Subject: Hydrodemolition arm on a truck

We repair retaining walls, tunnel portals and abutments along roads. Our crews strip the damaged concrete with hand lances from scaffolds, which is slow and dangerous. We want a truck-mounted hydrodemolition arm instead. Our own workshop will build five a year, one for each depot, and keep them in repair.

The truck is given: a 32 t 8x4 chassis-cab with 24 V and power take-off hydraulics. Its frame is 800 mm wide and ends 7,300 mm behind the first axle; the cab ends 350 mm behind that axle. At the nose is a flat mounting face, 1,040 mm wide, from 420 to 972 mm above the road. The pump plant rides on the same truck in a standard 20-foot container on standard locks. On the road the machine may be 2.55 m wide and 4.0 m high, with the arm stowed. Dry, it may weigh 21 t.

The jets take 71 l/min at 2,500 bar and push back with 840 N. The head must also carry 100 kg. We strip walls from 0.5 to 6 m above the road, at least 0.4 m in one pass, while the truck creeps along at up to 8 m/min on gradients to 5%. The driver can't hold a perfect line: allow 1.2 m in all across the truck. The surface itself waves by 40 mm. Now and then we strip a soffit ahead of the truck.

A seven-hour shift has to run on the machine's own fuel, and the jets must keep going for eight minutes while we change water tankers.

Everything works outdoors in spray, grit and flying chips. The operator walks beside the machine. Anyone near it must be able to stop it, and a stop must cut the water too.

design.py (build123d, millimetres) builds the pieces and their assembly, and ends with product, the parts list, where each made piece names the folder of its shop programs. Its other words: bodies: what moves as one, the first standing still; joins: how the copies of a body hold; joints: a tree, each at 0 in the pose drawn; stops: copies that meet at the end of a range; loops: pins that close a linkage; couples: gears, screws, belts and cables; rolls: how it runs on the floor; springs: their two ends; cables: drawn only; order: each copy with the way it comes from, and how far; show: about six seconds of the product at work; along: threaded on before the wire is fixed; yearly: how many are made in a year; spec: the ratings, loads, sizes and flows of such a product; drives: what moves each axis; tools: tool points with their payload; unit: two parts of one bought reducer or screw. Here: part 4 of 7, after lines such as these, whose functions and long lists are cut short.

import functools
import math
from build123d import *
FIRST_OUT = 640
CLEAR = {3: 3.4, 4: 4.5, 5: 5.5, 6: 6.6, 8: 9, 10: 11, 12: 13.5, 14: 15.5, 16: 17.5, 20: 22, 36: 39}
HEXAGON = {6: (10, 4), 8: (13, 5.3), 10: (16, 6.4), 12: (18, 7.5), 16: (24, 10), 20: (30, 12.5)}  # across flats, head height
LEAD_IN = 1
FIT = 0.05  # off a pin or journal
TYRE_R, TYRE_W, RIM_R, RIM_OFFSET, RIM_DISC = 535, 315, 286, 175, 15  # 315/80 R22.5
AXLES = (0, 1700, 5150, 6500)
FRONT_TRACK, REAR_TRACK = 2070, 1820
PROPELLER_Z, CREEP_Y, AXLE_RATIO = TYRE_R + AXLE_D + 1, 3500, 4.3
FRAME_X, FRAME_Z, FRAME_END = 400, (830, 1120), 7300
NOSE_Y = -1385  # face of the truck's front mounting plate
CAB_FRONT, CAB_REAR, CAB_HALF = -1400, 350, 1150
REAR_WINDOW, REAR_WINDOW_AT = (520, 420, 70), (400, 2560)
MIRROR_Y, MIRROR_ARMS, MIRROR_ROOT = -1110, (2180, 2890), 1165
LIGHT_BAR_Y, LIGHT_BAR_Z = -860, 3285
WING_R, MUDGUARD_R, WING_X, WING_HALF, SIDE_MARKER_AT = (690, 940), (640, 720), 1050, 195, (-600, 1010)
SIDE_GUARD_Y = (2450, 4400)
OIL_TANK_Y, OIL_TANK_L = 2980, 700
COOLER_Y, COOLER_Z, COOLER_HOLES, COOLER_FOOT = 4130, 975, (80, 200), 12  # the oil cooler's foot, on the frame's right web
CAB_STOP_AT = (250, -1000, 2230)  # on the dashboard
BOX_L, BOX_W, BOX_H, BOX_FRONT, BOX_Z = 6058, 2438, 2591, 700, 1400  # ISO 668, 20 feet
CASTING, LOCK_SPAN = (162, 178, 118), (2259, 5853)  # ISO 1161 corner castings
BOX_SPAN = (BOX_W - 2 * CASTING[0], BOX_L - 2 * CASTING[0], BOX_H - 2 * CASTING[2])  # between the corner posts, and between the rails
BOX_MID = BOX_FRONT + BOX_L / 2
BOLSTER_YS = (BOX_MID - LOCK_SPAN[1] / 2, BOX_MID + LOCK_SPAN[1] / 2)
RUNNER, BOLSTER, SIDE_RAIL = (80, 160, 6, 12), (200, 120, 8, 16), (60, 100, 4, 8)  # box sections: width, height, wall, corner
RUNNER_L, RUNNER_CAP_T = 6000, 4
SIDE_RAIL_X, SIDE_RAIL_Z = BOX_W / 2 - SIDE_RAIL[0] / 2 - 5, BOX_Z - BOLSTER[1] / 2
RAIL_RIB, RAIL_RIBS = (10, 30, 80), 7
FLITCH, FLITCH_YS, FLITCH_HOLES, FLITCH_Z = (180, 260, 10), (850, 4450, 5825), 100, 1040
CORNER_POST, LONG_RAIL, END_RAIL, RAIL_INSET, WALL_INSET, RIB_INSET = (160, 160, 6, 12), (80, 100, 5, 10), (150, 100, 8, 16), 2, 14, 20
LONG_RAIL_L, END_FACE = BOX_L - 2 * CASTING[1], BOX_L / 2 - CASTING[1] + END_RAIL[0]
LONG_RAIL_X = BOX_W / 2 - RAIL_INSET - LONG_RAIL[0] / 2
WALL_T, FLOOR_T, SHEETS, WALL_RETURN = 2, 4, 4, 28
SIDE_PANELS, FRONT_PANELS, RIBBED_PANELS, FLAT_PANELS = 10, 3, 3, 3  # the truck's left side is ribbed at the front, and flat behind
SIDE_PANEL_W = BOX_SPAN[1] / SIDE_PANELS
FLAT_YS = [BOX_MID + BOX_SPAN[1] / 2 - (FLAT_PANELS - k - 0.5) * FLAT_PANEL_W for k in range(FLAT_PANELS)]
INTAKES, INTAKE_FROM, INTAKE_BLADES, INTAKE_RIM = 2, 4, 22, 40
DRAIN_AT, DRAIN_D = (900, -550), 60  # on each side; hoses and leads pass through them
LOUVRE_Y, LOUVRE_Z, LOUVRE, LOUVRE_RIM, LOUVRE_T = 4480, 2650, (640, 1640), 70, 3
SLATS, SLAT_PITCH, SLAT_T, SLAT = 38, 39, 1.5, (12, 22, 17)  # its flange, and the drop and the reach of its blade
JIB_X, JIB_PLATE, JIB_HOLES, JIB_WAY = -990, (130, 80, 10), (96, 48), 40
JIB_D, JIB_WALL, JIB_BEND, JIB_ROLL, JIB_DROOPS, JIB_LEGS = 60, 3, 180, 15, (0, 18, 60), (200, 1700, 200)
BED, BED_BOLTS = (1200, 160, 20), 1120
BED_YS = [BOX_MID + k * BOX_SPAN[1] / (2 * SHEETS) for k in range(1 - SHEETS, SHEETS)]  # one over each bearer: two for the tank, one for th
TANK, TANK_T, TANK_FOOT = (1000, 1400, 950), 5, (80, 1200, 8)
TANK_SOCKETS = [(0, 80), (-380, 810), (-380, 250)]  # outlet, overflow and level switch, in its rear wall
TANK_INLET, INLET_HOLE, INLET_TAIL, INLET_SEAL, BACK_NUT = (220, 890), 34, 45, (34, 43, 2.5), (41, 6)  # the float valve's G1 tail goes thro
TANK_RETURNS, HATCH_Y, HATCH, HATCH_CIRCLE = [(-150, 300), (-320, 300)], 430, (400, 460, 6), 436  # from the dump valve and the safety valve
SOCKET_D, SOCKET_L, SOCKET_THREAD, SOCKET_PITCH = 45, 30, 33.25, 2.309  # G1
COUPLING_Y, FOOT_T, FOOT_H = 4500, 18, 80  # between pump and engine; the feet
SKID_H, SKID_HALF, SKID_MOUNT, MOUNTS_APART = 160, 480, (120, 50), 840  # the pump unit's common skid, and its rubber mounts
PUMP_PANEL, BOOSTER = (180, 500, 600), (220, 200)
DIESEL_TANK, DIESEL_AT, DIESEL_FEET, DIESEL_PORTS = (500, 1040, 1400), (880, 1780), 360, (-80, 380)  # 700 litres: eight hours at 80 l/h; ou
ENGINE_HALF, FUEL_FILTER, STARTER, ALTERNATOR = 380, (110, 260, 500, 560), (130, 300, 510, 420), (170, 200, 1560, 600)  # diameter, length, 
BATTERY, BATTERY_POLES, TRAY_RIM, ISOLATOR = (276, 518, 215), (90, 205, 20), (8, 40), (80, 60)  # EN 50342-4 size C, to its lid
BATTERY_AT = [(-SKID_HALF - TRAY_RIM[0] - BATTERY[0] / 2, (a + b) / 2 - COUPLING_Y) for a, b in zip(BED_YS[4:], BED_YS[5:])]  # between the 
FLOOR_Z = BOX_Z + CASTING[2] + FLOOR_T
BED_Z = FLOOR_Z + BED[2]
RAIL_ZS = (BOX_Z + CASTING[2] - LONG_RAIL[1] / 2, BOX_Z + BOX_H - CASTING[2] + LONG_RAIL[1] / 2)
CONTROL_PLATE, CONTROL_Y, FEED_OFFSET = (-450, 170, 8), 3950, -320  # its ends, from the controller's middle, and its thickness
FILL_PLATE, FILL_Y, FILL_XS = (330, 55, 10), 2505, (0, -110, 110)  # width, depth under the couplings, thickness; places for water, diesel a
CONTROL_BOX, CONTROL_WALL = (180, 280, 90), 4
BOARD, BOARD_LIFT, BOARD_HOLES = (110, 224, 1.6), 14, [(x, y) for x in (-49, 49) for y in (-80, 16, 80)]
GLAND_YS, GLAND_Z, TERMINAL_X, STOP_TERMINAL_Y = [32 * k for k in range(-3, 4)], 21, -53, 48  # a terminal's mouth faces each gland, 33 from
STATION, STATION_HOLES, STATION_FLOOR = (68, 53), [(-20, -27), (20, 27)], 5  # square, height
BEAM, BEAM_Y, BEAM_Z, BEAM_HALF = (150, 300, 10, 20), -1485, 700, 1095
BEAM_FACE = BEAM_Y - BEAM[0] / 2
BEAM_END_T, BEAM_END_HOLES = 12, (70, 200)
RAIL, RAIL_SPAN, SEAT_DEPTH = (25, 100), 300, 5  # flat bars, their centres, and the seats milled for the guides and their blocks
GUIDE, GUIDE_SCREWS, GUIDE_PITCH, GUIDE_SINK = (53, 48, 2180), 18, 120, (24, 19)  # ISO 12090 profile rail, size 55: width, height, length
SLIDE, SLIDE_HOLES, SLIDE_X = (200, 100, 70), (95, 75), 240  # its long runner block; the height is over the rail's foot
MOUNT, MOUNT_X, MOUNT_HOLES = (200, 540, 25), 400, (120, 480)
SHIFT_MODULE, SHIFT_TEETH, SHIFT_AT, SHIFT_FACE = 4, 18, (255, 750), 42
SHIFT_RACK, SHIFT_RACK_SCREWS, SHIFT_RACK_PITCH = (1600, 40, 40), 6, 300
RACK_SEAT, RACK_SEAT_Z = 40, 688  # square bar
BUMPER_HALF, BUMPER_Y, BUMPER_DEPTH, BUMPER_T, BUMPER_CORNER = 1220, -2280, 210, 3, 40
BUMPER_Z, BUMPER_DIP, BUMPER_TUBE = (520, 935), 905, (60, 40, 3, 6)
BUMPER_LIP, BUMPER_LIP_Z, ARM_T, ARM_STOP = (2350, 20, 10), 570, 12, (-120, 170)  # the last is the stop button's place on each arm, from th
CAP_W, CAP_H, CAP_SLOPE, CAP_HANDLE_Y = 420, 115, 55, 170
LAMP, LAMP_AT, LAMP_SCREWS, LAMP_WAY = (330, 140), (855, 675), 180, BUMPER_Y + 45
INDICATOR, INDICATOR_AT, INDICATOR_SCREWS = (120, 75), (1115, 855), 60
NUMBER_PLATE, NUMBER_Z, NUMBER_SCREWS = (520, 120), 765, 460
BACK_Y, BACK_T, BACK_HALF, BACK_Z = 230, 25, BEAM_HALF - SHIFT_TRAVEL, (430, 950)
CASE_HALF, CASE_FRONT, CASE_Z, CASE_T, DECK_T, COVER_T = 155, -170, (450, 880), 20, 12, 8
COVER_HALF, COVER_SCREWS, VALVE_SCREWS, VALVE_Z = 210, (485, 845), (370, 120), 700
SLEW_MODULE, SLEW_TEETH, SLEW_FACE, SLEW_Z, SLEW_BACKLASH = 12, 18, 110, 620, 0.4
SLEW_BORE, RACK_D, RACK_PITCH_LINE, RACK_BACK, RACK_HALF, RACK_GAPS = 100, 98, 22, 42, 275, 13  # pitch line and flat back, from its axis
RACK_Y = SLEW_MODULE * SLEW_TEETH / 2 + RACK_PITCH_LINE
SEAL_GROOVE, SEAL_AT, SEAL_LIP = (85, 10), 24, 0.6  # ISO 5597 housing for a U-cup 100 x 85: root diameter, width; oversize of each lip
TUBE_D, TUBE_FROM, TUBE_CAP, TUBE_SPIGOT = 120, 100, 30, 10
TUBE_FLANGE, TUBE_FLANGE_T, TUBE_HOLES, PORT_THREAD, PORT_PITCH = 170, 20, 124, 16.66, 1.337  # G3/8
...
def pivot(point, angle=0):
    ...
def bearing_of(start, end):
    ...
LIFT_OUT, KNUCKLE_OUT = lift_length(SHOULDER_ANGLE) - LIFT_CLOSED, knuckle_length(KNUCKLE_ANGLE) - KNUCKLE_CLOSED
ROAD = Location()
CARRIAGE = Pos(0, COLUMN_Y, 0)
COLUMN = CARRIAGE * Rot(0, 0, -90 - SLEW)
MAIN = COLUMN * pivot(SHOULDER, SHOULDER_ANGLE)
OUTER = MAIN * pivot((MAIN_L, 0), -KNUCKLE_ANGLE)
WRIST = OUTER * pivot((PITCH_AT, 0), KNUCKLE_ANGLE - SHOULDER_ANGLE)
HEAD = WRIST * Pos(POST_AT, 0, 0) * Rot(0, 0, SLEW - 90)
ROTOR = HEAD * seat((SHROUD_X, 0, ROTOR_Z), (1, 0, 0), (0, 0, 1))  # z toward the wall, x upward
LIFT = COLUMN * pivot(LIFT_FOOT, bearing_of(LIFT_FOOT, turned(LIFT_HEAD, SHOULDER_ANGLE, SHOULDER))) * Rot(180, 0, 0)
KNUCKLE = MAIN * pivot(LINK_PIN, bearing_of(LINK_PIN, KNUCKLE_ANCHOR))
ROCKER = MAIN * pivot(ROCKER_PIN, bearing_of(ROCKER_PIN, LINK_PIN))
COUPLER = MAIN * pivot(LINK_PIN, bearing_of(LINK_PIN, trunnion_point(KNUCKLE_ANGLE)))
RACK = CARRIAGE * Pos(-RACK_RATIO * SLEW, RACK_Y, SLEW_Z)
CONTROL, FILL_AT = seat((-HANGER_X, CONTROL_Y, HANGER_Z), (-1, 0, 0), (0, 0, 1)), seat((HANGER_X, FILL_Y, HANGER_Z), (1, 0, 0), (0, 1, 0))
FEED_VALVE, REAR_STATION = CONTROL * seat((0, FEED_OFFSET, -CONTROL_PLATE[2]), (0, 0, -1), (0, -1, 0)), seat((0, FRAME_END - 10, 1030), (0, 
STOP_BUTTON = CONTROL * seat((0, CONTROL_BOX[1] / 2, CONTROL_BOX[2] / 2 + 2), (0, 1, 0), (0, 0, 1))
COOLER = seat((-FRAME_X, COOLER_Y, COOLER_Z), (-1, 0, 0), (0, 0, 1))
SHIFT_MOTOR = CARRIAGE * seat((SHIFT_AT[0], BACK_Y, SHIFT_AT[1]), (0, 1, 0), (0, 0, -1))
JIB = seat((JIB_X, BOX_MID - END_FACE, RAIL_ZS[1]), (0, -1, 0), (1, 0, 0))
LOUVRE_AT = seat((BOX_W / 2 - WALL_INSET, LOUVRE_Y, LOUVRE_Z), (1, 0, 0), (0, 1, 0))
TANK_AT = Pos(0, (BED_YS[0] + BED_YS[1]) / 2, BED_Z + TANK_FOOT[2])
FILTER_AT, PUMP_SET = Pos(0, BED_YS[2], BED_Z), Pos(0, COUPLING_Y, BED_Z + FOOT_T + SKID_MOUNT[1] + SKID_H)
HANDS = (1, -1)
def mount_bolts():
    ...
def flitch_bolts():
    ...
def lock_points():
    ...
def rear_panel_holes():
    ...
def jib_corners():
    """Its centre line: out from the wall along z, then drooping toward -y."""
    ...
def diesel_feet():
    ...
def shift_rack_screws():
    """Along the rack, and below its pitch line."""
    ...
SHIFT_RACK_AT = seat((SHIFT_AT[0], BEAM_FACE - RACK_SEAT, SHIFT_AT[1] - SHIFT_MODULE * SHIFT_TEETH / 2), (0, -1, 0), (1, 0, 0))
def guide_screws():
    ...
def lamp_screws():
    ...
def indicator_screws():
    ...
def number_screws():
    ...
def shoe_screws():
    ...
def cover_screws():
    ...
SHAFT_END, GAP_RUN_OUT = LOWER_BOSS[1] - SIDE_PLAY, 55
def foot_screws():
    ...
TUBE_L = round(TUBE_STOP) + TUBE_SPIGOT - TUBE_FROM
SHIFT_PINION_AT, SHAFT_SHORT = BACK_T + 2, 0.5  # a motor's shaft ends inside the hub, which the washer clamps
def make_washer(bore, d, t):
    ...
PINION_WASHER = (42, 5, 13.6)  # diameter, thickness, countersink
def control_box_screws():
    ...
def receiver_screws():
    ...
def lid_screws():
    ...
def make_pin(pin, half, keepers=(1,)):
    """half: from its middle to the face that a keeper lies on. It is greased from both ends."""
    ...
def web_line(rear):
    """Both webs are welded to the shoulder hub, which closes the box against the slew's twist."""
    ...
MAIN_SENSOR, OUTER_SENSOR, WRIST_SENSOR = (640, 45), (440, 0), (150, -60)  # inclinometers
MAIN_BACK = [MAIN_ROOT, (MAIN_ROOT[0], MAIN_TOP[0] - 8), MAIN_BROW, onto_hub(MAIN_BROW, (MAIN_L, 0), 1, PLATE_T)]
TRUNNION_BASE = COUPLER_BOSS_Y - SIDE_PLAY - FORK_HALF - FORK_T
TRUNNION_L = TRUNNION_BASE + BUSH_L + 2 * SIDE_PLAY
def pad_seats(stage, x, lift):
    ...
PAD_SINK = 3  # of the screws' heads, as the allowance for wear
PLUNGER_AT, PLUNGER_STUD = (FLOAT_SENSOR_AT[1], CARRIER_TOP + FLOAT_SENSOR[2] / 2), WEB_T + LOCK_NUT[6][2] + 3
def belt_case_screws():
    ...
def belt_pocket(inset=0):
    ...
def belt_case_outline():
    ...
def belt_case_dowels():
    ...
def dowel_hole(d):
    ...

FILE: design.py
def make_belt_lid():
    """The dowel nearer the rotor locates it; the other only clocks it, in a slot along the line between the two."""
    far, near = belt_case_dowels()
    with BuildPart() as lid:
        extrude(belt_case_outline(), amount=-LID_T)
        extrude(belt_pocket(), amount=-POCKET_DEPTH, mode=CUT)
        Cylinder(BEARING[1] / 2, POCKET_DEPTH + BEARING[2], align=DOWN, mode=CUT)
        Hole(ROTOR_SEAL[1] / 2 - 2)
        with Locations((BELT_CENTRES, ECCENTRIC[1])):
            Hole(ECCENTRIC[0] / 2 - 3)
            with Locations((0, 0, -LID_T)):
                Cylinder(ECCENTRIC[0] / 2, ECCENTRIC[2], align=UP, mode=CUT)
        with Locations(*belt_case_screws()):
            Hole(CLEAR[8] / 2)
        add(Pos(*near) * dowel_hole(DOWEL_SLIP), mode=CUT)
        with BuildSketch(), Locations(far):
            SlotOverall(DOWEL_SLOT_L, DOWEL_SLIP, rotation=bearing_of(near, far))
        extrude(amount=-DOWEL_DEPTH, mode=CUT)
        with Locations(PICKUP_AT):
            Hole(12 / 2)
        with Locations(*circle_of(SWIVEL_CIRCLE, 4, 45)):
            Hole(6 / 2)
        add([seat((BELT_CENTRES, hand * ROTOR_MOTOR_HOLES / 2, -LID_T), (0, 0, -1)) * blind_thread(8, 16) for hand in HANDS], mode=CUT)
        add(rod((0, 0, -POCKET_DEPTH / 2), (-BELT_CASE[0], 0, -POCKET_DEPTH / 2), CASE_DRAIN_D), mode=CUT)  # drain
    return lid.part


def spanner_holes():
    return [(x, y + ECCENTRIC[1] / 2) for x, y in circle_of((ECCENTRIC[0] + ROTOR_MOTOR_PILOT) / 2, SPANNER_HOLES[1])]


def make_motor_bush():
    """Turned by the holes that show beside the motor's flange, it tightens the belt; the motor's bolts keep the setting."""
    with BuildPart() as bush:
        with Locations((0, ECCENTRIC[1])):
            Cylinder(ECCENTRIC[0] / 2 - FIT, ECCENTRIC[2], align=UP)
        Hole(ROTOR_MOTOR_PILOT / 2 + FIT)
        with Locations(*spanner_holes()):
            Hole(SPANNER_HOLES[0] / 2)
    return bush.part


PARTING = -BASE_T
FRONT_BEARING = PARTING + POCKET_DEPTH
REAR_BEARING = PARTING - POCKET_DEPTH - BEARING[2]
PULLEY_AT = PARTING - PULLEY_L / 2
LID_FACE = PARTING - LID_T


TAIL_END = -ROTOR_TAIL - THREAD_RELIEF - TAIL_THREAD[2]
TAIL_CONE = [(4, TAIL_END - 2 - cone_length(12, 8, NOSE_ANGLE)), (6, TAIL_END - 2)]
BAR_FACE = ROTOR_NOSE + STAND_OFF
NOSE_CONE = [(r, BAR_FACE - z) for r, z in nose_cone(HUB_PORT)]


def rotor_shaft_profile():
    nose, seat_r, tail, front = NOSE_THREAD[0] / 2, BEARING[0] / 2 + 0.003, TAIL_THREAD[0] / 2, ROTOR_SEAL[0] / 2
    shoulder, groove, (tip, rim), (end, neck) = FRONT_BEARING + BEARING[2], REAR_BEARING - CIRCLIP_GROOVE[1], NOSE_CONE, TAIL_CONE
    tail_relief, nose_relief = -ROTOR_TAIL - THREAD_RELIEF, ROTOR_NOSE + THREAD_RELIEF
    return [(ROTOR_BORE / 2, end[1]), end, neck, (neck[0], TAIL_END), (tail, TAIL_END + 1), (tail, tail_relief), (tail - 1, tail_relief), (tail - 1, -ROTOR_TAIL), (seat_r - 1, -ROTOR_TAIL), (seat_r, 1 - ROTOR_TAIL),
            (seat_r, groove), (CIRCLIP_GROOVE[0] / 2, groove), (CIRCLIP_GROOVE[0] / 2, REAR_BEARING), (seat_r, REAR_BEARING), (seat_r, shoulder), (front - 0.5, shoulder), (front, shoulder + 1), (front, ROTOR_NOSE - 1), (front - 1, ROTOR_NOSE),
            (nose - 1.1, ROTOR_NOSE), (nose - 1.1, nose_relief), (nose, nose_relief), (nose, nose_relief + NOSE_THREAD[2] - 1), (rim[0], nose_relief + NOSE_THREAD[2]), rim, tip, (ROTOR_BORE / 2, tip[1])]


KEY_FLOOR, KEY_AT = BEARING[0] / 2 - 4, PULLEY_AT + ROTOR_KEY[2] / 2


def make_rotor_shaft():
    """From thick-walled high-pressure tube, with a sealing cone at each end; z = 0 is the shroud's back."""
    flats, start, end = ROTOR_FLATS
    with BuildPart() as shaft:
        revolve(half_section(*rotor_shaft_profile()), Axis.Z)
        with BuildSketch(Plane((KEY_FLOOR, 0, KEY_AT), x_dir=(0, 0, 1), z_dir=(1, 0, 0))):
            SlotOverall(ROTOR_KEY[2], ROTOR_KEY[0])
        extrude(amount=ROTOR_KEY[1], mode=CUT)
        add([block(hand * flats / 2, hand * flats, -flats, flats, start, end) for hand in HANDS], mode=CUT)  # for a spanner
    return shaft.part


def make_pulse_wheel():
    """The pickup counts its teeth."""
    d, t, gap = PULSE_WHEEL
    with BuildPart() as wheel:
        with BuildSketch():
            Circle(d / 2)
            with PolarLocations(d / 2, PULSES):
                RectangleRounded(30, gap, 3, mode=CUT)
            Circle(BEARING[0] / 2 + 0.2, mode=CUT)
            Rectangle(BEARING[0] / 2 + 3.5, ROTOR_KEY[0] + 0.4, align=(Align.MIN, Align.CENTER), mode=CUT)
        extrude(amount=t)
    return wheel.part


def make_rotor_spacer():
    return make_washer(BEARING[0] + 0.1, 32, SPACER_L)


def pitch_radius(teeth):
    return teeth * BELT_PITCH / (2 * math.pi)


def make_pulley(teeth, bore, key, flanges, start, end):
    """HTD 8M, with its hub faced to length; its teeth are drawn to their tips."""
    tip = pitch_radius(teeth) - 0.69
    with BuildPart() as pulley:
        add(rod((0, 0, start), (0, 0, end), 2 * min(tip - 6, 24)))
        add(rod((0, 0, PULLEY_L / 2 - 12), (0, 0, PULLEY_L / 2 + 12), 2 * tip))
        add([rod((0, 0, PULLEY_L / 2 + hand * 11), (0, 0, PULLEY_L / 2 + hand * 13), 2 * tip + 7) for hand in flanges])
        Hole(bore / 2)
        add(block(0, bore / 2 + key[1], -key[0] / 2, key[0] / 2, 0, PULLEY_L), mode=CUT)
    return pulley.part


def belt_loop(grow):
    return round_circles(*[pitch_radius(n) + grow for n in PULLEY_TEETH], BELT_CENTRES)


def make_belt():
    with BuildPart() as belt:
        extrude(belt_loop(1.55) - belt_loop(-0.69), amount=BELT_W / 2, both=True)
    return belt.part


def make_rotor_motor():
    with BuildPart() as motor:
        with BuildSketch():
            SlotOverall(ROTOR_MOTOR_HOLES + 24, 64, rotation=90)
        extrude(amount=-10)
        Cylinder(ROTOR_MOTOR_PILOT / 2, 6, align=UP)
        Cylinder(30, 115, align=DOWN)
        add(block(20, 45, -26, 26, -105, -65, 4))
        add(Pos(LEAK_PORT[0], 0) * hexagon_bar(17, LEAK_PORT[2], -115))
        with GridLocations(0, ROTOR_MOTOR_HOLES, 1, 2):
            Hole(11 / 2)
        add(rod((0, 0, -60.2), (0, 0, 6), 20.2), mode=CUT)
    return motor.part


MOTOR_SHAFT_END = PULLEY_AT - LID_FACE + MOTOR_PULLEY_L - SHAFT_SHORT


def make_rotor_motor_shaft():
    """With its key."""
    start = PULLEY_AT - LID_FACE
    with BuildPart() as shaft:
        add(rod((0, 0, -60), (0, 0, start), 20))
        add(rod((0, 0, 0), (0, 0, MOTOR_SHAFT_END), 16))
        add(block(0, 10, -2.49, 2.49, start, MOTOR_SHAFT_END - 3))
        add(rod((0, 0, MOTOR_SHAFT_END - 20), (0, 0, MOTOR_SHAFT_END), 6), mode=CUT)
    return shaft.part


def make_swivel_body():
    """Water swivel on an open lantern, which lets a spanner in and a leak out; z = 0 is the lid's face. Its inlet reaches out through the guard."""
    (leg, room, length), rim = LANTERN, SWIVEL_CIRCLE / 2 + 7
    with BuildPart() as body:
        with BuildSketch():
            SlotOverall(2 * rim - 2, leg, rotation=90)
        extrude(amount=-length - 12)
        add(block(-rim, rim, -room / 2, room / 2, -length, 0), mode=CUT)
        Cylinder(rim, 8, align=DOWN)
        add(rod((0, 0, -length), (0, 0, -140), 60))
        add(hexagon_bar(36, -SWIVEL_L, -135))
        add(rod((0, 0, 0), (0, 0, -110.2), 40.2), mode=CUT)
        Hole(ROTOR_BORE / 2)
        with Locations(*circle_of(SWIVEL_CIRCLE, 4, 45)):
            Hole(CLEAR[6] / 2)
    return body.part


SWIVEL_FACE, SWIVEL_THREAD_L = -ROTOR_TAIL - STAND_OFF - LID_FACE, THREAD_RELIEF + TAIL_THREAD[2] + 0.5


def make_swivel_shaft():
    (r0, z0), (r1, _) = [(r, z - LID_FACE) for r, z in TAIL_CONE]
    floor, thread, neck = SWIVEL_FACE - SWIVEL_THREAD_L, TAIL_THREAD[0] / 2, -LANTERN[2]
    mouth, throat = [z0 + cone_length(d, 2 * r0, SEAT_ANGLE) for d in (HUB_PORT[3], ROTOR_BORE)]
    with BuildPart() as shaft:
        add(rod((0, 0, neck), (0, 0, -110), 40))
        add(hexagon_bar(22, neck, SWIVEL_FACE))
        revolve(half_section((0, SWIVEL_FACE), (thread, SWIVEL_FACE), (thread, floor), (r1 + 0.3, floor), (r1 + 0.3, mouth), (HUB_PORT[3] / 2, mouth), (ROTOR_BORE / 2, throat), (ROTOR_BORE / 2, -110), (0, -110)), Axis.Z, mode=CUT)
        add(rod((0, 0, floor + 2), (0, 20, floor + 2), WEEP_D), mode=CUT)
    return shaft.part


def bar_port(port, way):
    """The room of a thread, of the lapped cone seat in its flat floor, and of the way on to the bar's bore."""
    (d, pitch, depth, mouth, _), floor = port, port_floor(port)
    core, throat = (d - pitch) / 2, floor + cone_length(mouth, way, SEAT_ANGLE)
    return Solid.revolve(half_section((0, 0), (d / 2, 0), (d / 2, -depth), (core, -depth), (core, -floor), (mouth / 2, -floor), (way / 2, -throat), (way / 2, -BAR_FLAT), (0, -BAR_FLAT)), 360, Axis.Z)


def make_nozzle_bar():
    """Along y; its hub is on the -z side, the nozzles on +z."""
    with BuildPart() as bar:
        add(rod((0, -BAR_L / 2, 0), (0, BAR_L / 2, 0), BAR_D))
        add(block(-BAR_D, BAR_D, -BAR_L, BAR_L, BAR_FLAT, BAR_D), mode=CUT)
        add(block(-BAR_D, BAR_D, -BAR_HUB / 2, BAR_HUB / 2, -BAR_D, -BAR_FLAT), mode=CUT)
        add(rod((0, -BAR_L, 0), (0, BAR_L, 0), BAR_BORE), mode=CUT)
        add(seat((0, 0, -BAR_FLAT), (0, 0, -1)) * bar_port(HUB_PORT, ROTOR_BORE), mode=CUT)
        add([Pos(0, y, BAR_FLAT) * bar_port(NOZZLE_PORT, NOZZLE_WAY) for y in nozzle_places()], mode=CUT)
        add([seat((0, hand * BAR_L / 2, 0), (0, hand, 0)) * bar_port(PLUG_PORT, BAR_BORE) for hand in HANDS], mode=CUT)
        add([rod((WEEP_SPOT[1], y, z), (BAR_D, y, z), WEEP_SPOT[0]) for y, z in weep_holes()], mode=CUT)
        add([rod((0, y, z), (BAR_D, y, z), WEEP_D) for y, z in weep_holes()], mode=CUT)
    return bar.part


def weep_holes():
    """Each vents the end of a thread, outside its cone, so that a leak can't load the thread: (y, z)."""
    return [(0, HUB_PORT[2] - BAR_FLAT)] + [(y, BAR_FLAT - NOZZLE_PORT[2]) for y in nozzle_places()] + [(hand * (BAR_L / 2 - PLUG_PORT[2]), 0) for hand in HANDS]


def make_bar_hub():
    """Slid up to the bar once its cone is tight, it takes the torque and the bending off the thread; z = 0 is the floor of its fork."""
    length, width, floor = BAR_YOKE
    with BuildPart() as hub:
        add(block(-length / 2, length / 2, -width / 2, width / 2, -floor, BAR_CHEEK))
        Box(BAR_D + 2 * FIT, width, BAR_CHEEK, align=UP, mode=CUT)
        Hole(LOCKING_BUSH[0] / 2)
        add([Pos(x, y, BAR_CHEEK) * blind_thread(8, 20) for x, y in corners_of(*BAR_SCREWS)], mode=CUT)
    return hub.part


def make_bar_cap():
    with BuildPart() as cap:
        with BuildSketch():
            RectangleRounded(*BAR_YOKE[:2], 6)
        extrude(amount=BAR_CAP_T)
        with GridLocations(*BAR_SCREWS, 2, 2):
            Hole(CLEAR[8] / 2)
    return cap.part


def make_locking_bush():
    """Its screws spread its cones between shaft and hub, at whatever angle the bar has come to rest."""
    sleeve, length, flange, thick = LOCKING_BUSH
    with BuildPart() as bush:
        Cylinder(sleeve / 2, length, align=UP)
        Cylinder(flange / 2, thick, align=DOWN)
        Hole(ROTOR_SEAL[0] / 2)
        add([Pos(x, y) * hexagon_bar(HEXAGON[6][0], -thick - HEXAGON[6][1], -thick) for x, y in circle_of(flange - 13, 6)])
    return bush.part


def nozzle_places():
    return [hand * r for hand in HANDS for r in NOZZLE_RADII]


# ---------------------------------------------------------------- where each copy goes


def at_points(frame, points, z=0, out=1):
    """Places on a face z of a frame, looking out of it."""
    return [frame * seat((x, y, z), (0, 0, out), (1, 0, 0)) for x, y in points]


def both_sides(frame, point, half, toward=1):
    """Two places on a pin's axis, looking out of each side of a link."""
    return [frame * seat((point[0], hand * half, point[1]), (0, hand, 0), (toward, 0, 0)) for hand in HANDS]


def plates(frame, half, t):
    return [frame * side(half + t), frame * side(-half)]


def on_web(frame, line, k, f, hand, t=WEB_T):
    """A place on the outer face of a web, a fraction f along its k-th run; x lies across the link."""
    (x, z), angle = line[k], bearing_of(line[k], line[k + 1])
    return frame * pivot((x, z), angle) * seat((f * math.dist(line[k], line[k + 1]), 0, hand * t / 2), (0, 0, hand), (0, 1, 0))


def wheel_seat(hand, x, y, out=1):
    return seat((hand * x, y, TYRE_R), (hand * out, 0, 0), (0, 1, 0))


def spread(length, count):
    """The middles of equal pieces that fill a length."""
    return [(k + 0.5) * length / count - length / 2 for k in range(count)]


def wall_seat(hand, y, inset=WALL_INSET):
    return seat((hand * (BOX_W / 2 - inset), y, BOX_Z + BOX_H / 2), (hand, 0, 0), (0, hand, 0))


def end_rail_seat(end, level):
    return seat((0, BOX_MID + end * (END_FACE - END_RAIL[0] / 2), RAIL_ZS[level]), (end, 0, 0), (0, end, 0))


CORNERS = [seat((x, y, BOX_Z + BOX_H * top), (0, 0, up), (up * math.copysign(1, BOX_MID - y), 0, 0)) for top, up in ((0, 1), (1, -1)) for x, y in lock_points()]
REAR_PANELS = [seat((hand * BOX_SPAN[0] / 4, BOX_MID + END_FACE, BOX_Z + BOX_H / 2), (0, -1, 0), (1, 0, 0)) for hand in HANDS]
TANK_PORTS = [TANK_AT * seat((x, TANK[1] / 2 - 2, z), (0, 1, 0), (1, 0, 0)) for x, z in TANK_SOCKETS] + at_points(TANK_AT, TANK_RETURNS, TANK[2] - 2)
HATCH_AT, INLET_AT = TANK_AT * Pos(TANK_INLET[0], HATCH_Y, TANK[2] + TANK_T), TANK_AT * seat((TANK_INLET[0], TANK[1] / 2 - INLET_SEAL[2], TANK_INLET[1]), (0, -1, 0), (1, 0, 0))
DIESEL_TANK_AT = Pos(*DIESEL_AT, BED_Z)
DIESEL_BEDS = [DIESEL_TANK_AT * foot for foot in diesel_feet()]
BATTERIES = at_points(PUMP_SET, BATTERY_AT, -TRAY_RIM[1])
STARTER_AT, ALTERNATOR_AT = [PUMP_SET * seat((-ENGINE_HALF, y, z), (-1, 0, 0), (0, 1, 0)) for y, z in (STARTER[2:], ALTERNATOR[2:])]
ISOLATOR_AT, FUEL_FILTER_AT = PUMP_SET * Pos(ISOLATOR[0] / 2 + 10 - SKID_HALF, BATTERY_AT[0][1]), PUMP_SET * Pos(ENGINE_HALF, *FUEL_FILTER[2:])
FILLERS = [FILL_AT * Pos(x, 0) for x in FILL_XS[:2]]
PANEL_AT, BOOSTER_AT, SAFETY_VALVE = PUMP_SET * Pos(ENGINE_HALF + PUMP_PANEL[0], 1150, 750), PUMP_SET * seat((0, -750, 150), (0, -1, 0), (1, 0, 0)), PUMP_SET * Pos(-690, -160, 580)
PUMP_SENSORS = [PUMP_SET * seat((-800, y, z), (-1, 0, 0)) for y, z in ((-200, 520), (-600, 400))]
STATIONS = [FILL_AT * Pos(FILL_XS[2], 0), PANEL_AT * across(0), REAR_STATION]
STATIONS += [seat((hand * (BEAM_HALF + ARM_T), BEAM_Y + ARM_STOP[0], BEAM_Z + ARM_STOP[1]), (hand, 0, 0), (0, hand, 0)) for hand in HANDS]
SIDE_YS = [BOX_MID + y for y in spread(BOX_SPAN[1], SIDE_PANELS)]
JIB_TUBE = JIB * Rot(0, 0, -JIB_ROLL)
WHEELS = [wheel_seat(hand, FRONT_TRACK / 2, y) for y in AXLES[:2] for hand in HANDS]
WHEELS += [wheel_seat(hand, REAR_TRACK / 2 - out * RIM_OFFSET, y, out) for y in AXLES[2:] for hand in HANDS for out in HANDS]
BEAM_AT, BUMPER_AT = Pos(0, BEAM_Y, BEAM_Z), seat((0, BUMPER_Y, 0), (0, -1, 0), (1, 0, 0))
RAILS = [seat((0, BEAM_FACE - RAIL[0] + SEAT_DEPTH, BEAM_Z + hand * RAIL_SPAN / 2), (0, -1, 0), (1, 0, 0)) for hand in HANDS]
SLIDES = [rail * Pos(hand * SLIDE_X, 0) for rail in RAILS for hand in HANDS]
BACK_AT = CARRIAGE * side(BACK_Y + BACK_T)
TUBES = [CARRIAGE * seat((hand * TUBE_FROM, RACK_Y, SLEW_Z), (hand, 0, 0), (0, 1, 0)) for hand in HANDS]
PISTONS = [RACK * seat((hand * RACK_HALF, 0, 0), (hand, 0, 0)) for hand in HANDS]
TUBE_SEAT = CASE_HALF + CASE_T - TUBE_FROM
COVER_AT = CARRIAGE * seat((0, CASE_FRONT - COVER_T, 0), (0, -1, 0), (1, 0, 0))
VALVE_BANK, TIP_VALVE = COVER_AT * Pos(0, VALVE_Z), OUTER * seat((TIP_VALVE_AT[0], HEXAGONS[2][0] + PLATE_T, TIP_VALVE_AT[1]), (0, 1, 0), (-1, 0, 0))
SENSOR_AT = CARRIAGE * Pos(0, 0, CASE_Z[0] - DECK_T)
INCLINOMETERS = [both_sides(MAIN, MAIN_SENSOR, CHEEK_HALF + PLATE_T)[1], both_sides(OUTER, OUTER_SENSOR, FORK_HALF + FORK_T)[1], both_sides(WRIST, WRIST_SENSOR, ACTUATOR_HALF + YOKE_T)[1]]
STAGES = [OUTER * Pos(x, 0, 0) for x in STAGE_FROM]
RAMS = [OUTER * Pos(COLLARS[k], HANDS[k] * RAM_AT[0], RAM_AT[1]) for k in range(2)]
RAM_RODS = [RAMS[0] * Pos(FIRST_OUT, 0, 0), RAMS[1]]
TAIL_PADS = [STAGES[k] * place for k in (1, 2) for place in pad_seats(k, TAIL_PAD_AT, PAD_SHIM)]
MOUTH_PADS = [STAGES[k] * place for k in (0, 1) for place in pad_seats(k + 1, STAGE_TO[k] - STAGE_FROM[k] - MOUTH_PAD_AT, PAD_PLAY + PAD[2])]
YOKE_SEATS = [WRIST * seat((x, hand * (ACTUATOR_HALF + YOKE_T), z), (0, hand, 0)) for hand in HANDS for x, z in circle_of(ACTUATOR_CIRCLE, YOKE_BOLTS)]

LOOP_PADS = [OUTER * seat((x, HEXAGONS[0][0] + LOOP_PAD[2] / 2, 0), (0, 1, 0), (0, 0, 1)) for x in LOOPS_AT]
POST = WRIST * Pos(POST_AT, 0, 0)
WORM = HEAD * Pos(0, *WORM_AT)
SLEEVES = [HEAD * seat((SLEEVE_X[0], hand * SLEEVE_AT[0], SLEEVE_AT[1]), (1, 0, 0), (0, 1, 0)) for hand in HANDS]
DRAW_AXIS, BUFFER_AT = HEAD * seat((0, 0, SLEEVE_AT[1]), (1, 0, 0), (0, 0, 1)), GUARD_X + WEB_T + GUARD_BRIDGE[2]
CUSHION, FLOAT_SENSOR_SEAT, PLUNGER_SEAT = HEAD * Pos(*CUSHION_AT, CARRIER_TOP), HEAD * Pos(*FLOAT_SENSOR_AT, CARRIER_TOP), HEAD * seat((GUARD_X, *PLUNGER_AT), (-1, 0, 0))
ROTOR_MOTOR, BAR = ROTOR * Pos(BELT_CENTRES, 0, LID_FACE), ROTOR * Pos(0, 0, BAR_FACE + BAR_FLAT)
SKIRT_HOLES = [(0, hand * SKIRT_SCREWS / 2) for hand in HANDS]
PICKUP_IN = PULLEY_AT - PICKUP_GAP - LID_FACE
WASHER_SEATS = [SHIFT_MOTOR * Pos(0, 0, SHIFT_PINION_AT + SHIFT_FACE), ROTOR_MOTOR * Pos(0, 0, MOTOR_SHAFT_END + SHAFT_SHORT)]

# The pins: link that holds it, place, diameter, face under the keeper, way in which the keeper lies, ends that have one.
PINS = {
    "Lift foot pin": (COLUMN, LIFT_FOOT, SMALL_PIN, COLUMN_HALF + PLATE_T + BOSS_T, -1, (1,)),
    "Shoulder pin": (MAIN, (0, 0), BIG_PIN, CHEEK_HALF + PLATE_T + BOSS_T, 1, (1,)),
    "Lift head pin": (MAIN, LIFT_HEAD, SMALL_PIN, CHEEK_HALF + PLATE_T + BOSS_T, 1, (1,)),
    "Anchor pin": (MAIN, KNUCKLE_ANCHOR, BIG_PIN, CHEEK_HALF + PLATE_T + BOSS_T, 1, (1,)),
    "Knuckle pin": (OUTER, (0, 0), BIG_PIN, FORK_HALF + FORK_T + BOSS_T, 1, (1,)),
    "Rocker pin": (ROCKER, (0, 0), SMALL_PIN, ROCKER_Y + LINK_T, 1, HANDS),
    "Link pin": (COUPLER, (0, 0), HEAVY_PIN, COUPLER_Y + LINK_T, 1, HANDS),
}
KEEPERS = [place * Pos(d / 2 - KEEPER_BITE, 0, 0) for frame, point, d, half, toward, ends in PINS.values() for place in both_sides(frame, point, half, toward)[: len(ends)]]
HUBS = {"Shoulder hub": (COLUMN, SHOULDER, BIG_PIN, CHEEK_HALF - SIDE_PLAY), "Knuckle hub": (MAIN, (MAIN_L, 0), BIG_PIN, FORK_HALF - SIDE_PLAY), "Rocker hub": (MAIN, ROCKER_PIN, SMALL_PIN, ROCKER_Y - SIDE_PLAY)}
TRUNNIONS = both_sides(OUTER, (TRUNNION_AT, 0), FORK_HALF + FORK_T)
ROCKER_BOSSES, COUPLER_BOSSES = both_sides(ROCKER, (LINK_L, 0), ROCKER_BOSS_Y), both_sides(COUPLER, (LINK_L, 0), COUPLER_BOSS_Y)


def pin_of(name):
    return make_pin(*PINS[name][2:4], PINS[name][5])


def bosses(*names):
    return [place for name in names for frame, point, d, half, toward, ends in [PINS[name]] for place in both_sides(frame, point, half - BOSS_T, toward)]


def hub_bushes(*names):
    return [place for name in names for frame, point, d, half in [HUBS[name]] for place in both_sides(frame, point, half - LEAD_IN - BUSH_L)]


RUNNERS = [Pos(hand * (FRAME_X - RUNNER[0] / 2), BOX_MID, FRAME_Z[1] + RUNNER[1] / 2) * side(0) for hand in HANDS]
FLOOR_PLATES = [Pos(0, BOX_MID + y, FLOOR_Z - FLOOR_T) for y in spread(BOX_SPAN[1], SHEETS)]
REAR_WINDOWS = [Pos(hand * REAR_WINDOW_AT[0], 0, REAR_WINDOW_AT[1]) * side(CAB_REAR - 9) for hand in HANDS]

PLACES = {
    # truck
    **{name: [ROAD] for name in ("Chassis", "Cab", "Cowl", "Windscreen", "Cab interior", "Grille", "Grille mesh", "Apron", "Sump guard", "Sun visor")},
    "Side window": [Pos(hand * (CAB_HALF - 40), 0, 0) for hand in HANDS],
    "Rear window": REAR_WINDOWS,
    "Rear rubber": REAR_WINDOWS,
    "Window rubber": [Pos(hand * (CAB_HALF - 40), 0, 0) for hand in HANDS],
    "Cab stop": [Pos(*CAB_STOP_AT) * Pos(0, 0, -9)],
    "Mirror": [Pos(hand * MIRROR_ROOT, MIRROR_Y, 0) * Rot(0, 0, 90 - 90 * hand) for hand in HANDS],
    "Light bar": [Pos(0, LIGHT_BAR_Y, LIGHT_BAR_Z)],
    "Beacon": [Pos(hand * 685, LIGHT_BAR_Y, LIGHT_BAR_Z) for hand in HANDS],
    "Work lamp": [Pos(x, LIGHT_BAR_Y, LIGHT_BAR_Z) for x in (-390, -130, 130, 390)],
    "Roof camera": [ROAD],
    "Wing": [Pos(hand * WING_X, 0, TYRE_R) for hand in HANDS],
    "Side marker": [seat((hand * (WING_X + WING_HALF), *SIDE_MARKER_AT), (hand, 0, 0), (0, 1, 0)) for hand in HANDS],
    "Mudguard": [Pos(hand * 1055, AXLES[1], TYRE_R) for hand in HANDS],
    "Twin mudguard": [Pos(hand * REAR_TRACK / 2, y, TYRE_R) for y in AXLES[2:] for hand in HANDS],
    "Fuel tank": [Pos(FRAME_X + 400, 2980, 780)],
    "Exhaust box": [Pos(FRAME_X + 400, 3900, 780)],
    "Oil supply": [Pos(-FRAME_X - 400, OIL_TANK_Y, 780) * Rot(0, 0, 180)],
    "Oil cooler": [COOLER],
    "Cooler bolt": at_points(COOLER, corners_of(*COOLER_HOLES), COOLER_FOOT),
    "Side guard": [Pos(hand * FRAME_X, sum(SIDE_GUARD_Y) / 2, 0) * Rot(0, 0, 90 - 90 * hand) for hand in HANDS],
    "Creep drive": [Pos(0, CREEP_Y, PROPELLER_Z)],
    "Propeller shaft": [Pos(0, CREEP_Y, PROPELLER_Z)],
    "Front hub": [wheel_seat(hand, 0, y) for y in AXLES[:2] for hand in HANDS],
    "Axle shaft": [wheel_seat(1, 0, y) for y in AXLES[2:]],
    "Rim": WHEELS[:4],
    "Twin rim": [wheel_seat(hand, REAR_TRACK / 2, y) for y in AXLES[2:] for hand in HANDS],
    "Tyre": WHEELS,
    # subframe and container
    "Runner": RUNNERS,
    "Runner cap": [runner * Pos(0, 0, z) for runner in RUNNERS for z in (RUNNER_L / 2, -RUNNER_L / 2 - RUNNER_CAP_T)],
    "Bolster": [Pos(0, y, BOX_Z - BOLSTER[1] / 2) * across(0) for y in BOLSTER_YS],
    "Side rail": [Pos(hand * SIDE_RAIL_X, BOX_MID, SIDE_RAIL_Z) * side(0) for hand in HANDS],
    "Rail rib": [Pos(hand * (SIDE_RAIL_X + (SIDE_RAIL[0] + RAIL_RIB[0]) / 2), BOX_MID + y, SIDE_RAIL_Z) for hand in HANDS for y in spread(LOCK_SPAN[1], RAIL_RIBS)],
    "Flitch plate": [seat((hand * FRAME_X, y, FLITCH_Z), (hand, 0, 0), (0, hand, 0)) for hand in HANDS for y in FLITCH_YS],
    "Flitch bolt": [seat((hand * (FRAME_X + FLITCH[2]), y, FLITCH_Z), (hand, 0, 0)) for hand, y in flitch_bolts()],
    "Lock collar": at_points(ROAD, lock_points(), BOX_Z),
    "Control plate": [CONTROL],
    "Fill plate": [FILL_AT],
    "Twist lock": at_points(ROAD, lock_points(), BOX_Z),
    "Twist lock nut": at_points(ROAD, lock_points(), BOX_Z - BOLSTER[2], -1),
    "Left casting": [CORNERS[k] for k in (0, 3, 5, 6)],
    "Right casting": [CORNERS[k] for k in (1, 2, 4, 7)],
    "Corner post": [Pos(x, y, BOX_Z + BOX_H / 2) for x, y in corners_of(BOX_SPAN[0] + CORNER_POST[0], BOX_SPAN[1] + CORNER_POST[1], 0, BOX_MID)],
    "Long rail": [Pos(hand * LONG_RAIL_X, BOX_MID, z) * side(0) for z in RAIL_ZS for hand in HANDS],
    "Front sill": [end_rail_seat(-1, 0)],
    "Jib rail": [end_rail_seat(-1, 1)],
    "Hose sleeve": [JIB * seat((0, 0, -END_RAIL[0]), (0, 0, -1))],
    "Rear rail": [end_rail_seat(1, k) for k in (0, 1)],
    "Bearer": [Pos(0, y, RAIL_ZS[0]) * across(0) for y in BED_YS] + [Pos(0, BOX_MID + k * LONG_RAIL_L / SHEETS, RAIL_ZS[1]) * across(0) for k in (-1, 0, 1)],
    "Floor plate": FLOOR_PLATES,
    "Floor grommet": [FLOOR_PLATES[k] * Pos(hand * DRAIN_AT[0], DRAIN_AT[1], FLOOR_T) for k, hand in ((1, 1), (1, -1), (3, 1), (0, 1))],
    "Roof sheet": [Pos(0, BOX_MID + y, RAIL_ZS[1] + LONG_RAIL[1] / 2) for y in spread(LONG_RAIL_L, SHEETS)],
    "Bed plate": [Pos(0, y, FLOOR_Z) for y in BED_YS] + [bed * Pos(0, 0, -BED[2]) for bed in DIESEL_BEDS],
    "Side panel": [wall_seat(hand, y, RIB_INSET) for hand, ys in ((-1, SIDE_YS[:INTAKE_FROM] + SIDE_YS[INTAKE_FROM + 2 * INTAKES :]), (1, SIDE_YS[:RIBBED_PANELS])) for y in ys],
    "Intake louvre": [wall_seat(-1, SIDE_YS[INTAKE_FROM + 2 * k] + SIDE_PANEL_W / 2, RIB_INSET) for k in range(INTAKES)],
    "Front panel": [seat((x, BOX_MID - END_FACE + WALL_INSET, BOX_Z + BOX_H / 2), (0, -1, 0), (1, 0, 0)) for x in spread(BOX_SPAN[0], FRONT_PANELS)],
    **{name: [wall_seat(1, y)] for name, y in zip(("Flat panel", "Louvre panel", "Service door"), FLAT_YS)},
    "Rear panel": REAR_PANELS,
    "Rear bolt": [p for panel in REAR_PANELS for p in at_points(panel, rear_panel_holes(), -WALL_T, -1)],
    "Louvre frame": [LOUVRE_AT],
    "Louvre slat": [LOUVRE_AT * Pos(0, (k - (SLATS - 1) / 2) * SLAT_PITCH + 10, LOUVRE_T) for k in range(SLATS)],
    "Jib plate": [JIB],
    "Hose jib": [JIB_TUBE],
    "Jib sleeve": [JIB_TUBE * seat(jib_corners()[-1], jib_corners()[-1] - jib_corners()[-2])],
    "Jib bolt": at_points(JIB, corners_of(*JIB_HOLES), JIB_PLATE[2]),
    "Tank shell": [TANK_AT],
    "Tank front": [TANK_AT * side(-TANK[1] / 2)],
    "Tank rear": [TANK_AT * side(TANK[1] / 2 + TANK_T)],
    "Tank lid": [TANK_AT * Pos(0, 0, TANK[2])],
    "Tank foot": [Pos(0, y, BED_Z) for y in BED_YS[:2]],
    "Tank socket": TANK_PORTS,
    "Float valve": [INLET_AT],
    "Inlet seal": at_points(INLET_AT, [(0, 0)], -INLET_SEAL[2]),
    "Back nut": at_points(INLET_AT, [(0, 0)], -INLET_SEAL[2] - TANK_T, -1),
    "Level switch": [TANK_PORTS[2] * Pos(0, 0, SOCKET_L)],
    "Tank hatch": [HATCH_AT],
    "Hatch screw": at_points(HATCH_AT, circle_of(HATCH_CIRCLE, 6), HATCH[2]),
    "Fill coupling": FILLERS[:1],
    "Diesel coupling": FILLERS[1:],
    "Diesel tank": [DIESEL_TANK_AT],
    "Diesel tank bolt": [bed * Pos(hand * BED_BOLTS / 2, 0, FOOT_T) for bed in DIESEL_BEDS for hand in HANDS],
    "Tank bolt": [Pos(hand * BED_BOLTS / 2, y, BED_Z + TANK_FOOT[2]) for y in BED_YS[:2] for hand in HANDS],
    "Pump engine": [PUMP_SET],
    "Fuel filter": [FUEL_FILTER_AT],
    "Starter": [STARTER_AT],
    "Alternator": [ALTERNATOR_AT],
    "Starter battery": BATTERIES,
    "Battery strap": BATTERIES,
    "Battery isolator": [ISOLATOR_AT],
    "Water pump": [PUMP_SET],
    "Pump skid": [PUMP_SET],
    "Skid foot": [Pos(0, y, BED_Z) for y in BED_YS[3:]],
    "Skid mount": [Pos(hand * MOUNTS_APART / 2, y, BED_Z + FOOT_T) for y in BED_YS[3:] for hand in HANDS],
    "Booster pump": [BOOSTER_AT],
    "Safety valve": [SAFETY_VALVE],
    "Pressure transducer": PUMP_SENSORS[:1],
    "Inlet switch": PUMP_SENSORS[1:],
    "Pump panel": [PANEL_AT],
    "Water filter": [FILTER_AT],
    "Bed bolt": [Pos(hand * BED_BOLTS / 2, y, BED_Z + FOOT_T) for y in BED_YS[2:] for hand in HANDS],
    # beam and bumper
    "Beam": [BEAM_AT],
    "Beam end": [BEAM_AT * across(BEAM_HALF - BEAM_END_T), BEAM_AT * across(-BEAM_HALF)],
    "Rail": RAILS,
    "Shift guide": RAILS,
    "Shift guide screw": [p for rail in RAILS for p in at_points(rail, guide_screws(), GUIDE[1] - GUIDE_SINK[1])],
    "Mounting plate": [Pos(hand * MOUNT_X, 0, BEAM_Z) * side(NOSE_Y) for hand in HANDS],
    "Mounting bolt": [seat((x, NOSE_Y - MOUNT[2], z), (0, -1, 0)) for x, z in mount_bolts()],
    "Rack seat": [seat((SHIFT_AT[0], BEAM_FACE - RACK_SEAT / 2, RACK_SEAT_Z), (0, -1, 0), (1, 0, 0))],
    "Shift rack": [SHIFT_RACK_AT],
    "Rack screw": at_points(SHIFT_RACK_AT, shift_rack_screws(), SHIFT_RACK[1]),
    "Bumper face": [Pos(0, BUMPER_Y, 0)],
    "Bumper tube": [Pos(0, BUMPER_Y + BUMPER_T + BUMPER_TUBE[0] / 2, z) * across(0) for z in (BUMPER_Z[0] + BUMPER_TUBE[1] / 2, BUMPER_DIP - BUMPER_TUBE[1] / 2)],
    "Bumper lip": [Pos(0, BUMPER_Y - BUMPER_LIP[1] / 2, BUMPER_LIP_Z)],
    "Bumper cap": [Pos(hand * (BUMPER_HALF - CAP_W / 2), BUMPER_Y, BUMPER_Z[1]) for hand in HANDS],
    "Cap handle": [Pos(BUMPER_HALF - CAP_W / 2, BUMPER_Y + CAP_HANDLE_Y, BUMPER_Z[1] + CAP_H)],
    "Bumper arm": [BEAM_AT * across(BEAM_HALF), BEAM_AT * across(-BEAM_HALF - ARM_T)],
    "Arm bolt": [BEAM_AT * seat((hand * (BEAM_HALF + ARM_T), y, z), (hand, 0, 0)) for hand in HANDS for y, z in corners_of(*BEAM_END_HOLES)],
    "Headlamp": at_points(BUMPER_AT, [(hand * LAMP_AT[0], LAMP_AT[1]) for hand in HANDS], -BUMPER_T),
    "Headlamp screw": at_points(BUMPER_AT, lamp_screws()),
    "Indicator": at_points(BUMPER_AT, [(hand * INDICATOR_AT[0], INDICATOR_AT[1]) for hand in HANDS]),
    "Indicator screw": at_points(BUMPER_AT, indicator_screws(), -BUMPER_T, -1),
    "Number plate": [BUMPER_AT * Pos(0, NUMBER_Z)],
    "Number screw": at_points(BUMPER_AT, number_screws(), 2),
    "Number nut": at_points(BUMPER_AT, number_screws(), -BUMPER_T, -1),
    # carriage
    "Carriage back": [BACK_AT],
    "Carriage side": [CARRIAGE * across(CASE_HALF), CARRIAGE * across(-CASE_HALF - CASE_T)],
    "Upper deck": [CARRIAGE * Pos(0, 0, CASE_Z[1])],
    "Lower deck": [SENSOR_AT],
    "Upper boss": [CARRIAGE * Pos(0, 0, UPPER_BOSS[1])],
    "Lower boss": [CARRIAGE * Pos(0, 0, LOWER_BOSS[1])],
    "Upper bush": [CARRIAGE * Pos(0, 0, UPPER_BOSS[1] + BUSH_SHOULDER)],
    "Lower bush": [CARRIAGE * Pos(0, 0, LOWER_BOSS[2])],
    "Slew seal": [CARRIAGE * Pos(0, 0, UPPER_BOSS[2] - SLEW_SEAL_W - LEAD_IN)],
    "Lower seal": [CARRIAGE * Pos(0, 0, LOWER_BOSS[1] + LEAD_IN)],
    "Slide block": SLIDES,
    "Slide screw": [p for slide in SLIDES for p in at_points(slide, corners_of(*SLIDE_HOLES), SLIDE[2] + BACK_T - SEAT_DEPTH)],
    "Carriage cover": [CARRIAGE * side(CASE_FRONT)],
    "Cover bolt": at_points(COVER_AT, cover_screws()),
    "Slew rack": [RACK],
    "Slew piston": PISTONS,
    "Piston seal": [piston * Pos(0, 0, SEAL_AT) for piston in PISTONS],
    "Rack shoe": [CARRIAGE * seat((0, BACK_Y, SLEW_Z), (0, 1, 0), (1, 0, 0))],
    "Shoe screw": at_points(BACK_AT, shoe_screws(), 0, -1),
    "Mesh greaser": [CARRIAGE * seat((hand * (CASE_HALF + CASE_T), 0, SLEW_Z), (hand, 0, 0)) for hand in HANDS],
    "Slew tube": TUBES,
    "Tube cap": [tube * Pos(0, 0, TUBE_L) for tube in TUBES],
    "Tube flange": [tube * Pos(0, 0, TUBE_SEAT) for tube in TUBES],
    "Tube screw": [p for tube in TUBES for p in at_points(tube, corners_of(TUBE_HOLES, TUBE_HOLES), TUBE_SEAT + TUBE_FLANGE_T)],
    "Port adaptor": [tube * Pos(0, 0, TUBE_L + TUBE_CAP) for tube in TUBES],
    "Shift motor": [SHIFT_MOTOR],
    "Shift motor shaft": [SHIFT_MOTOR],
    "Shift encoder": [SHIFT_MOTOR * seat((0, 0, -SHIFT_MOTOR_L), (0, 0, -1))],
    "Shift motor screw": at_points(SHIFT_MOTOR, corners_of(MOTOR_HOLES, MOTOR_HOLES), -16, -1),
    "Shift pinion": [SHIFT_MOTOR * Pos(0, 0, SHIFT_PINION_AT)],
    "Pinion washer": WASHER_SEATS,
    "Pinion screw": [place * Pos(0, 0, PINION_WASHER[1]) for place in WASHER_SEATS],
    "Valve bank": [VALVE_BANK],
    "Valve screw": [p for valve, holes in ((VALVE_BANK, VALVE_SCREWS), (TIP_VALVE, TIP_VALVE_SCREWS), (FEED_VALVE, TIP_VALVE_SCREWS)) for p in at_points(valve, corners_of(*holes), 12)],
    "Feed valve": [FEED_VALVE],
    "Control box": [CONTROL],
    "Sealing washer": at_points(CONTROL, control_box_screws(), CONTROL_WALL),
    "Control box screw": at_points(CONTROL, control_box_screws(), CONTROL_WALL + 1),
    "Control board": [CONTROL * Pos(0, 0, BOARD_LIFT)],
    "Board screw": at_points(CONTROL, BOARD_HOLES, BOARD_LIFT + BOARD[2]),
    "Control lid": [CONTROL * Pos(0, 0, CONTROL_BOX[2])],
    "Lid screw": at_points(CONTROL, lid_screws(), CONTROL_BOX[2] + CONTROL_WALL),
    "Cable gland": [CONTROL * seat((-CONTROL_BOX[0] / 2, y, GLAND_Z), (-1, 0, 0)) for y in GLAND_YS],
    "Stop button": [STOP_BUTTON],
    "Stop head": [STOP_BUTTON],
    "Stop contacts": [STOP_BUTTON * Pos(0, 0, -CONTROL_WALL)],
    "Radio receiver": [CONTROL * Pos(0, FEED_OFFSET)],
    "Receiver screw": at_points(CONTROL, receiver_screws(), 8),
    "Stop station": STATIONS,
    "Station head": [station * Pos(0, 0, STATION[1]) for station in STATIONS],
    "Station screw": [p for station in STATIONS for p in at_points(station, STATION_HOLES, STATION_FLOOR)],
    "Sensor bracket": [SENSOR_AT],
    "Bracket screw": at_points(SENSOR_AT, [(hand * (SENSOR_FEET / 2 - 20), 0) for hand in HANDS], -BUMPER_T, -1),
    "Slew sensor": [SENSOR_AT * Pos(0, 0, -SENSOR_DROP)],
    "Slew sensor screw": at_points(SENSOR_AT, [(hand * SENSOR_SCREWS / 2, 0) for hand in HANDS], -SENSOR_DROP - BUMPER_T, -1),
    # column
    "Slew shaft": [COLUMN],
    "Retainer": [COLUMN * Pos(0, 0, SHAFT_END - RETAINER[1])],
    "Retainer bolt": at_points(COLUMN, circle_of(RETAINER_CIRCLE, 3), SHAFT_END - RETAINER[1], -1),
    "Sensor magnet": [COLUMN * Pos(0, 0, SHAFT_END - RETAINER[1])],
    "Column foot": [COLUMN * Pos(0, 0, FOOT_Z[0])],
    "Foot screw": at_points(COLUMN, foot_screws(), FOOT_Z[1]),
    "Column side": plates(COLUMN, COLUMN_HALF, PLATE_T),
    "Column front": [COLUMN],
    "Column rear": [COLUMN],
    "Lift barrel": [LIFT],
    "Lift rod": [LIFT * Pos(LIFT_OUT, 0, 0)],
    # pins
    **{name: both_sides(frame, point, 0, toward)[:1] for name, (frame, point, d, half, toward, ends) in PINS.items()},

    **{name: both_sides(frame, point, 0)[:1] for name, (frame, point, d, half) in HUBS.items()},
    "Small boss": bosses("Lift foot pin", "Lift head pin"),
    "Big boss": bosses("Shoulder pin", "Knuckle pin", "Anchor pin"),
    "Big bush": hub_bushes("Shoulder hub", "Knuckle hub"),
    "Small bush": hub_bushes("Rocker hub") + [sleeve * Pos(0, 0, z) for z in (WIPER[1], SLEEVE_L - WIPER[1] - BUSH_L) for sleeve in SLEEVES],
    "Keeper": KEEPERS,
    "Keeper bolt": [p for keeper in KEEPERS for p in at_points(keeper, [(KEEPER[0] / 2, hand * KEEPER_HOLES / 2) for hand in HANDS], KEEPER[2])],
    "Grease nipple": [p for frame, point, d, half, toward, ends in PINS.values() for p in both_sides(frame, point, half + PIN_END)]
    + [CARRIAGE * seat((0, -boss[0] / 2, z), (0, -1, 0)) for boss, z in ((UPPER_BOSS, SLEW_NIPPLE_Z), (LOWER_BOSS, LOWER_NIPPLE_Z))]
    + [boss * seat((LINK_BOSS_D / 2, 0, LINK_NIPPLE_AT), (1, 0, 0)) for boss in COUPLER_BOSSES] + [sleeve * seat((0, SLEEVE_D / 2, SLEEVE_NIPPLE_AT), (0, 1, 0)) for sleeve in SLEEVES],
    # main boom and links
    "Main cheek": plates(MAIN, CHEEK_HALF, PLATE_T),
    "Main back": [MAIN],
    "Main belly": [MAIN],
    "Hose loop": [on_web(COLUMN, web_line(True), 1, 0.2, 1), on_web(COLUMN, web_line(True), 2, 0.5, 1), on_web(MAIN, MAIN_BACK, 1, 0.105, 1, PLATE_T), on_web(MAIN, MAIN_BACK, 1, 0.755, 1, PLATE_T)]
    + [pad * Pos(0, 0, LOOP_PAD[2] / 2) for pad in LOOP_PADS],
    "Loop pad": LOOP_PADS,
    "Inclinometer": INCLINOMETERS,
    "Inclinometer screw": [p for sensor in INCLINOMETERS for p in at_points(sensor, [(hand * SENSOR_SCREWS / 2, 0) for hand in HANDS], 10)],
    "Knuckle barrel": [KNUCKLE],
    "Knuckle rod": [KNUCKLE * Pos(KNUCKLE_OUT, 0, 0)],
    "Link": plates(ROCKER, ROCKER_Y, LINK_T),
    "Coupler": plates(COUPLER, COUPLER_Y, LINK_T),
    "Rocker boss": ROCKER_BOSSES,
    "Link bush": ROCKER_BOSSES,
    "Coupler boss": COUPLER_BOSSES,
    "Coupler bush": COUPLER_BOSSES,
    # outer boom and extensions
    "Fork plate": plates(OUTER, FORK_HALF, FORK_T),
    "Trunnion": TRUNNIONS,
    "Trunnion ring": [t * Pos(0, 0, TRUNNION_BASE) for t in TRUNNIONS],
    "End washer": [t * Pos(0, 0, TRUNNION_L) for t in TRUNNIONS] + [DRAW_AXIS * Pos(0, 0, BUFFER_AT + BUFFER[1])],
    "Trunnion bolt": [t * Pos(0, 0, TRUNNION_L + WASHER[1]) for t in TRUNNIONS],
    **{name: [STAGES[k], STAGES[k] * Rot(180, 0, 0)] for k, name in enumerate(("Outer shell", "First shell", "Second shell"))},
    **{name: [OUTER * across(COLLARS[k])] for k, name in enumerate(("Outer collar", "First collar", "Second collar"))},
    "Ram rest": [OUTER * across(RAM_REST_AT)],
    "Boom band": [OUTER * Pos(BAND_AT, 0, 0) * Rot(turn, 0, 0) for turn in (0, 180)],
    "Hose hanger": [OUTER * across(COLLARS[0])],
    "Tail pad": TAIL_PADS,
    "Tail pad screw": [p for pad in TAIL_PADS for p in at_points(pad, [(hand * PAD_SCREWS / 2, 0) for hand in HANDS], PAD[2] - PAD_SINK)],
    "Mouth pad": MOUTH_PADS,
    "Pad shim": [pad * Pos(0, 0, -PAD_SHIM) for pad in TAIL_PADS] + MOUTH_PADS,
    "Mouth pad bolt": [p for pad in MOUTH_PADS for p in at_points(pad, [(hand * PAD_SCREWS / 2, 0) for hand in HANDS], PAD_SHIM + SHELL_T)],
    **{f"{name} barrel": [place] for name, place in zip(("First", "Second"), RAMS)},
    **{f"{name} rod": [place] for name, place in zip(("First", "Second"), RAM_RODS)},
    "Ram screw": [ram * seat((COLLAR_T, y, z), (1, 0, 0)) for ram in RAMS for y, z in corners_of(RAM_HOLES, RAM_HOLES)],
    "Ram nut": [ram * seat((COLLAR_GAP + COLLAR_T + RAM_WASHER[2], 0, 0), (1, 0, 0)) for ram in RAM_RODS],
    "Ram washer": [ram * seat((x, 0, 0), (1, 0, 0)) for ram in RAM_RODS for x in (RAM_SHOULDER, COLLAR_GAP + COLLAR_T)],
    "First transducer": [RAMS[0] * seat((-RAM_L, 0, 0), (-1, 0, 0))],
    "Second transducer": [RAMS[1] * seat((-RAM_L, 0, 0), (-1, 0, 0))],
    "Tip plate": [OUTER * across(STAGE_TO[2])],
    "Valve hanger": [OUTER * side(HEXAGONS[2][0] + PLATE_T)],
    "Tip valve": [TIP_VALVE],
    # wrist
    "Pitch actuator": [OUTER * Pos(PITCH_AT, 0, 0)],
    "Actuator bolt": [OUTER * seat((STAGE_TO[2], y, z), (-1, 0, 0)) for y, z in corners_of(*TIP_HOLES)],
    "Pitch shaft": [WRIST],
    "Yoke side": plates(WRIST, ACTUATOR_HALF, YOKE_T),
    "Yoke washer": YOKE_SEATS,
    "Yoke bolt": [place * Pos(0, 0, YOKE_WASHER[2]) for place in YOKE_SEATS],
    "Yoke bridge": [POST * Pos(0, 0, POST_Z[1])],
    "Hose horn": [WRIST * Pos(0, 0, POST_Z[1] + YOKE_T) * across(HORN_AT)],
    "Wrist post": [POST * Pos(0, 0, POST_Z[0])],
    "Post flange": [POST * Pos(0, 0, DRIVE_TOP)],
    "Post bolt": at_points(POST, circle_of(POST_CIRCLE, 8, 22.5), POST_Z[0]),
    "Swivel wheel": [POST],
    "Swivel housing": [HEAD],
    "Swivel worm": [WORM],
    "Swivel motor": [WORM],
    "Swivel encoder": [WORM * seat((WORM_MOTOR_END, 0, 0), (-1, 0, 0))],
    "Carrier base": [HEAD * Pos(0, 0, DRIVE_BOTTOM - CARRIER_BASE_T)],
    "Carrier bolt": at_points(HEAD, circle_of(DRIVE_CIRCLE, 8, 22.5), DRIVE_BOTTOM - CARRIER_BASE_T, -1),
    "Carrier cheek": plates(HEAD, CARRIER_HALF, PLATE_T),
    "Bulkhead": [HEAD * across(x) for x in BULKHEADS],
    "Carrier top": [HEAD * Pos(0, 0, CARRIER_TOP - PLATE_T)],
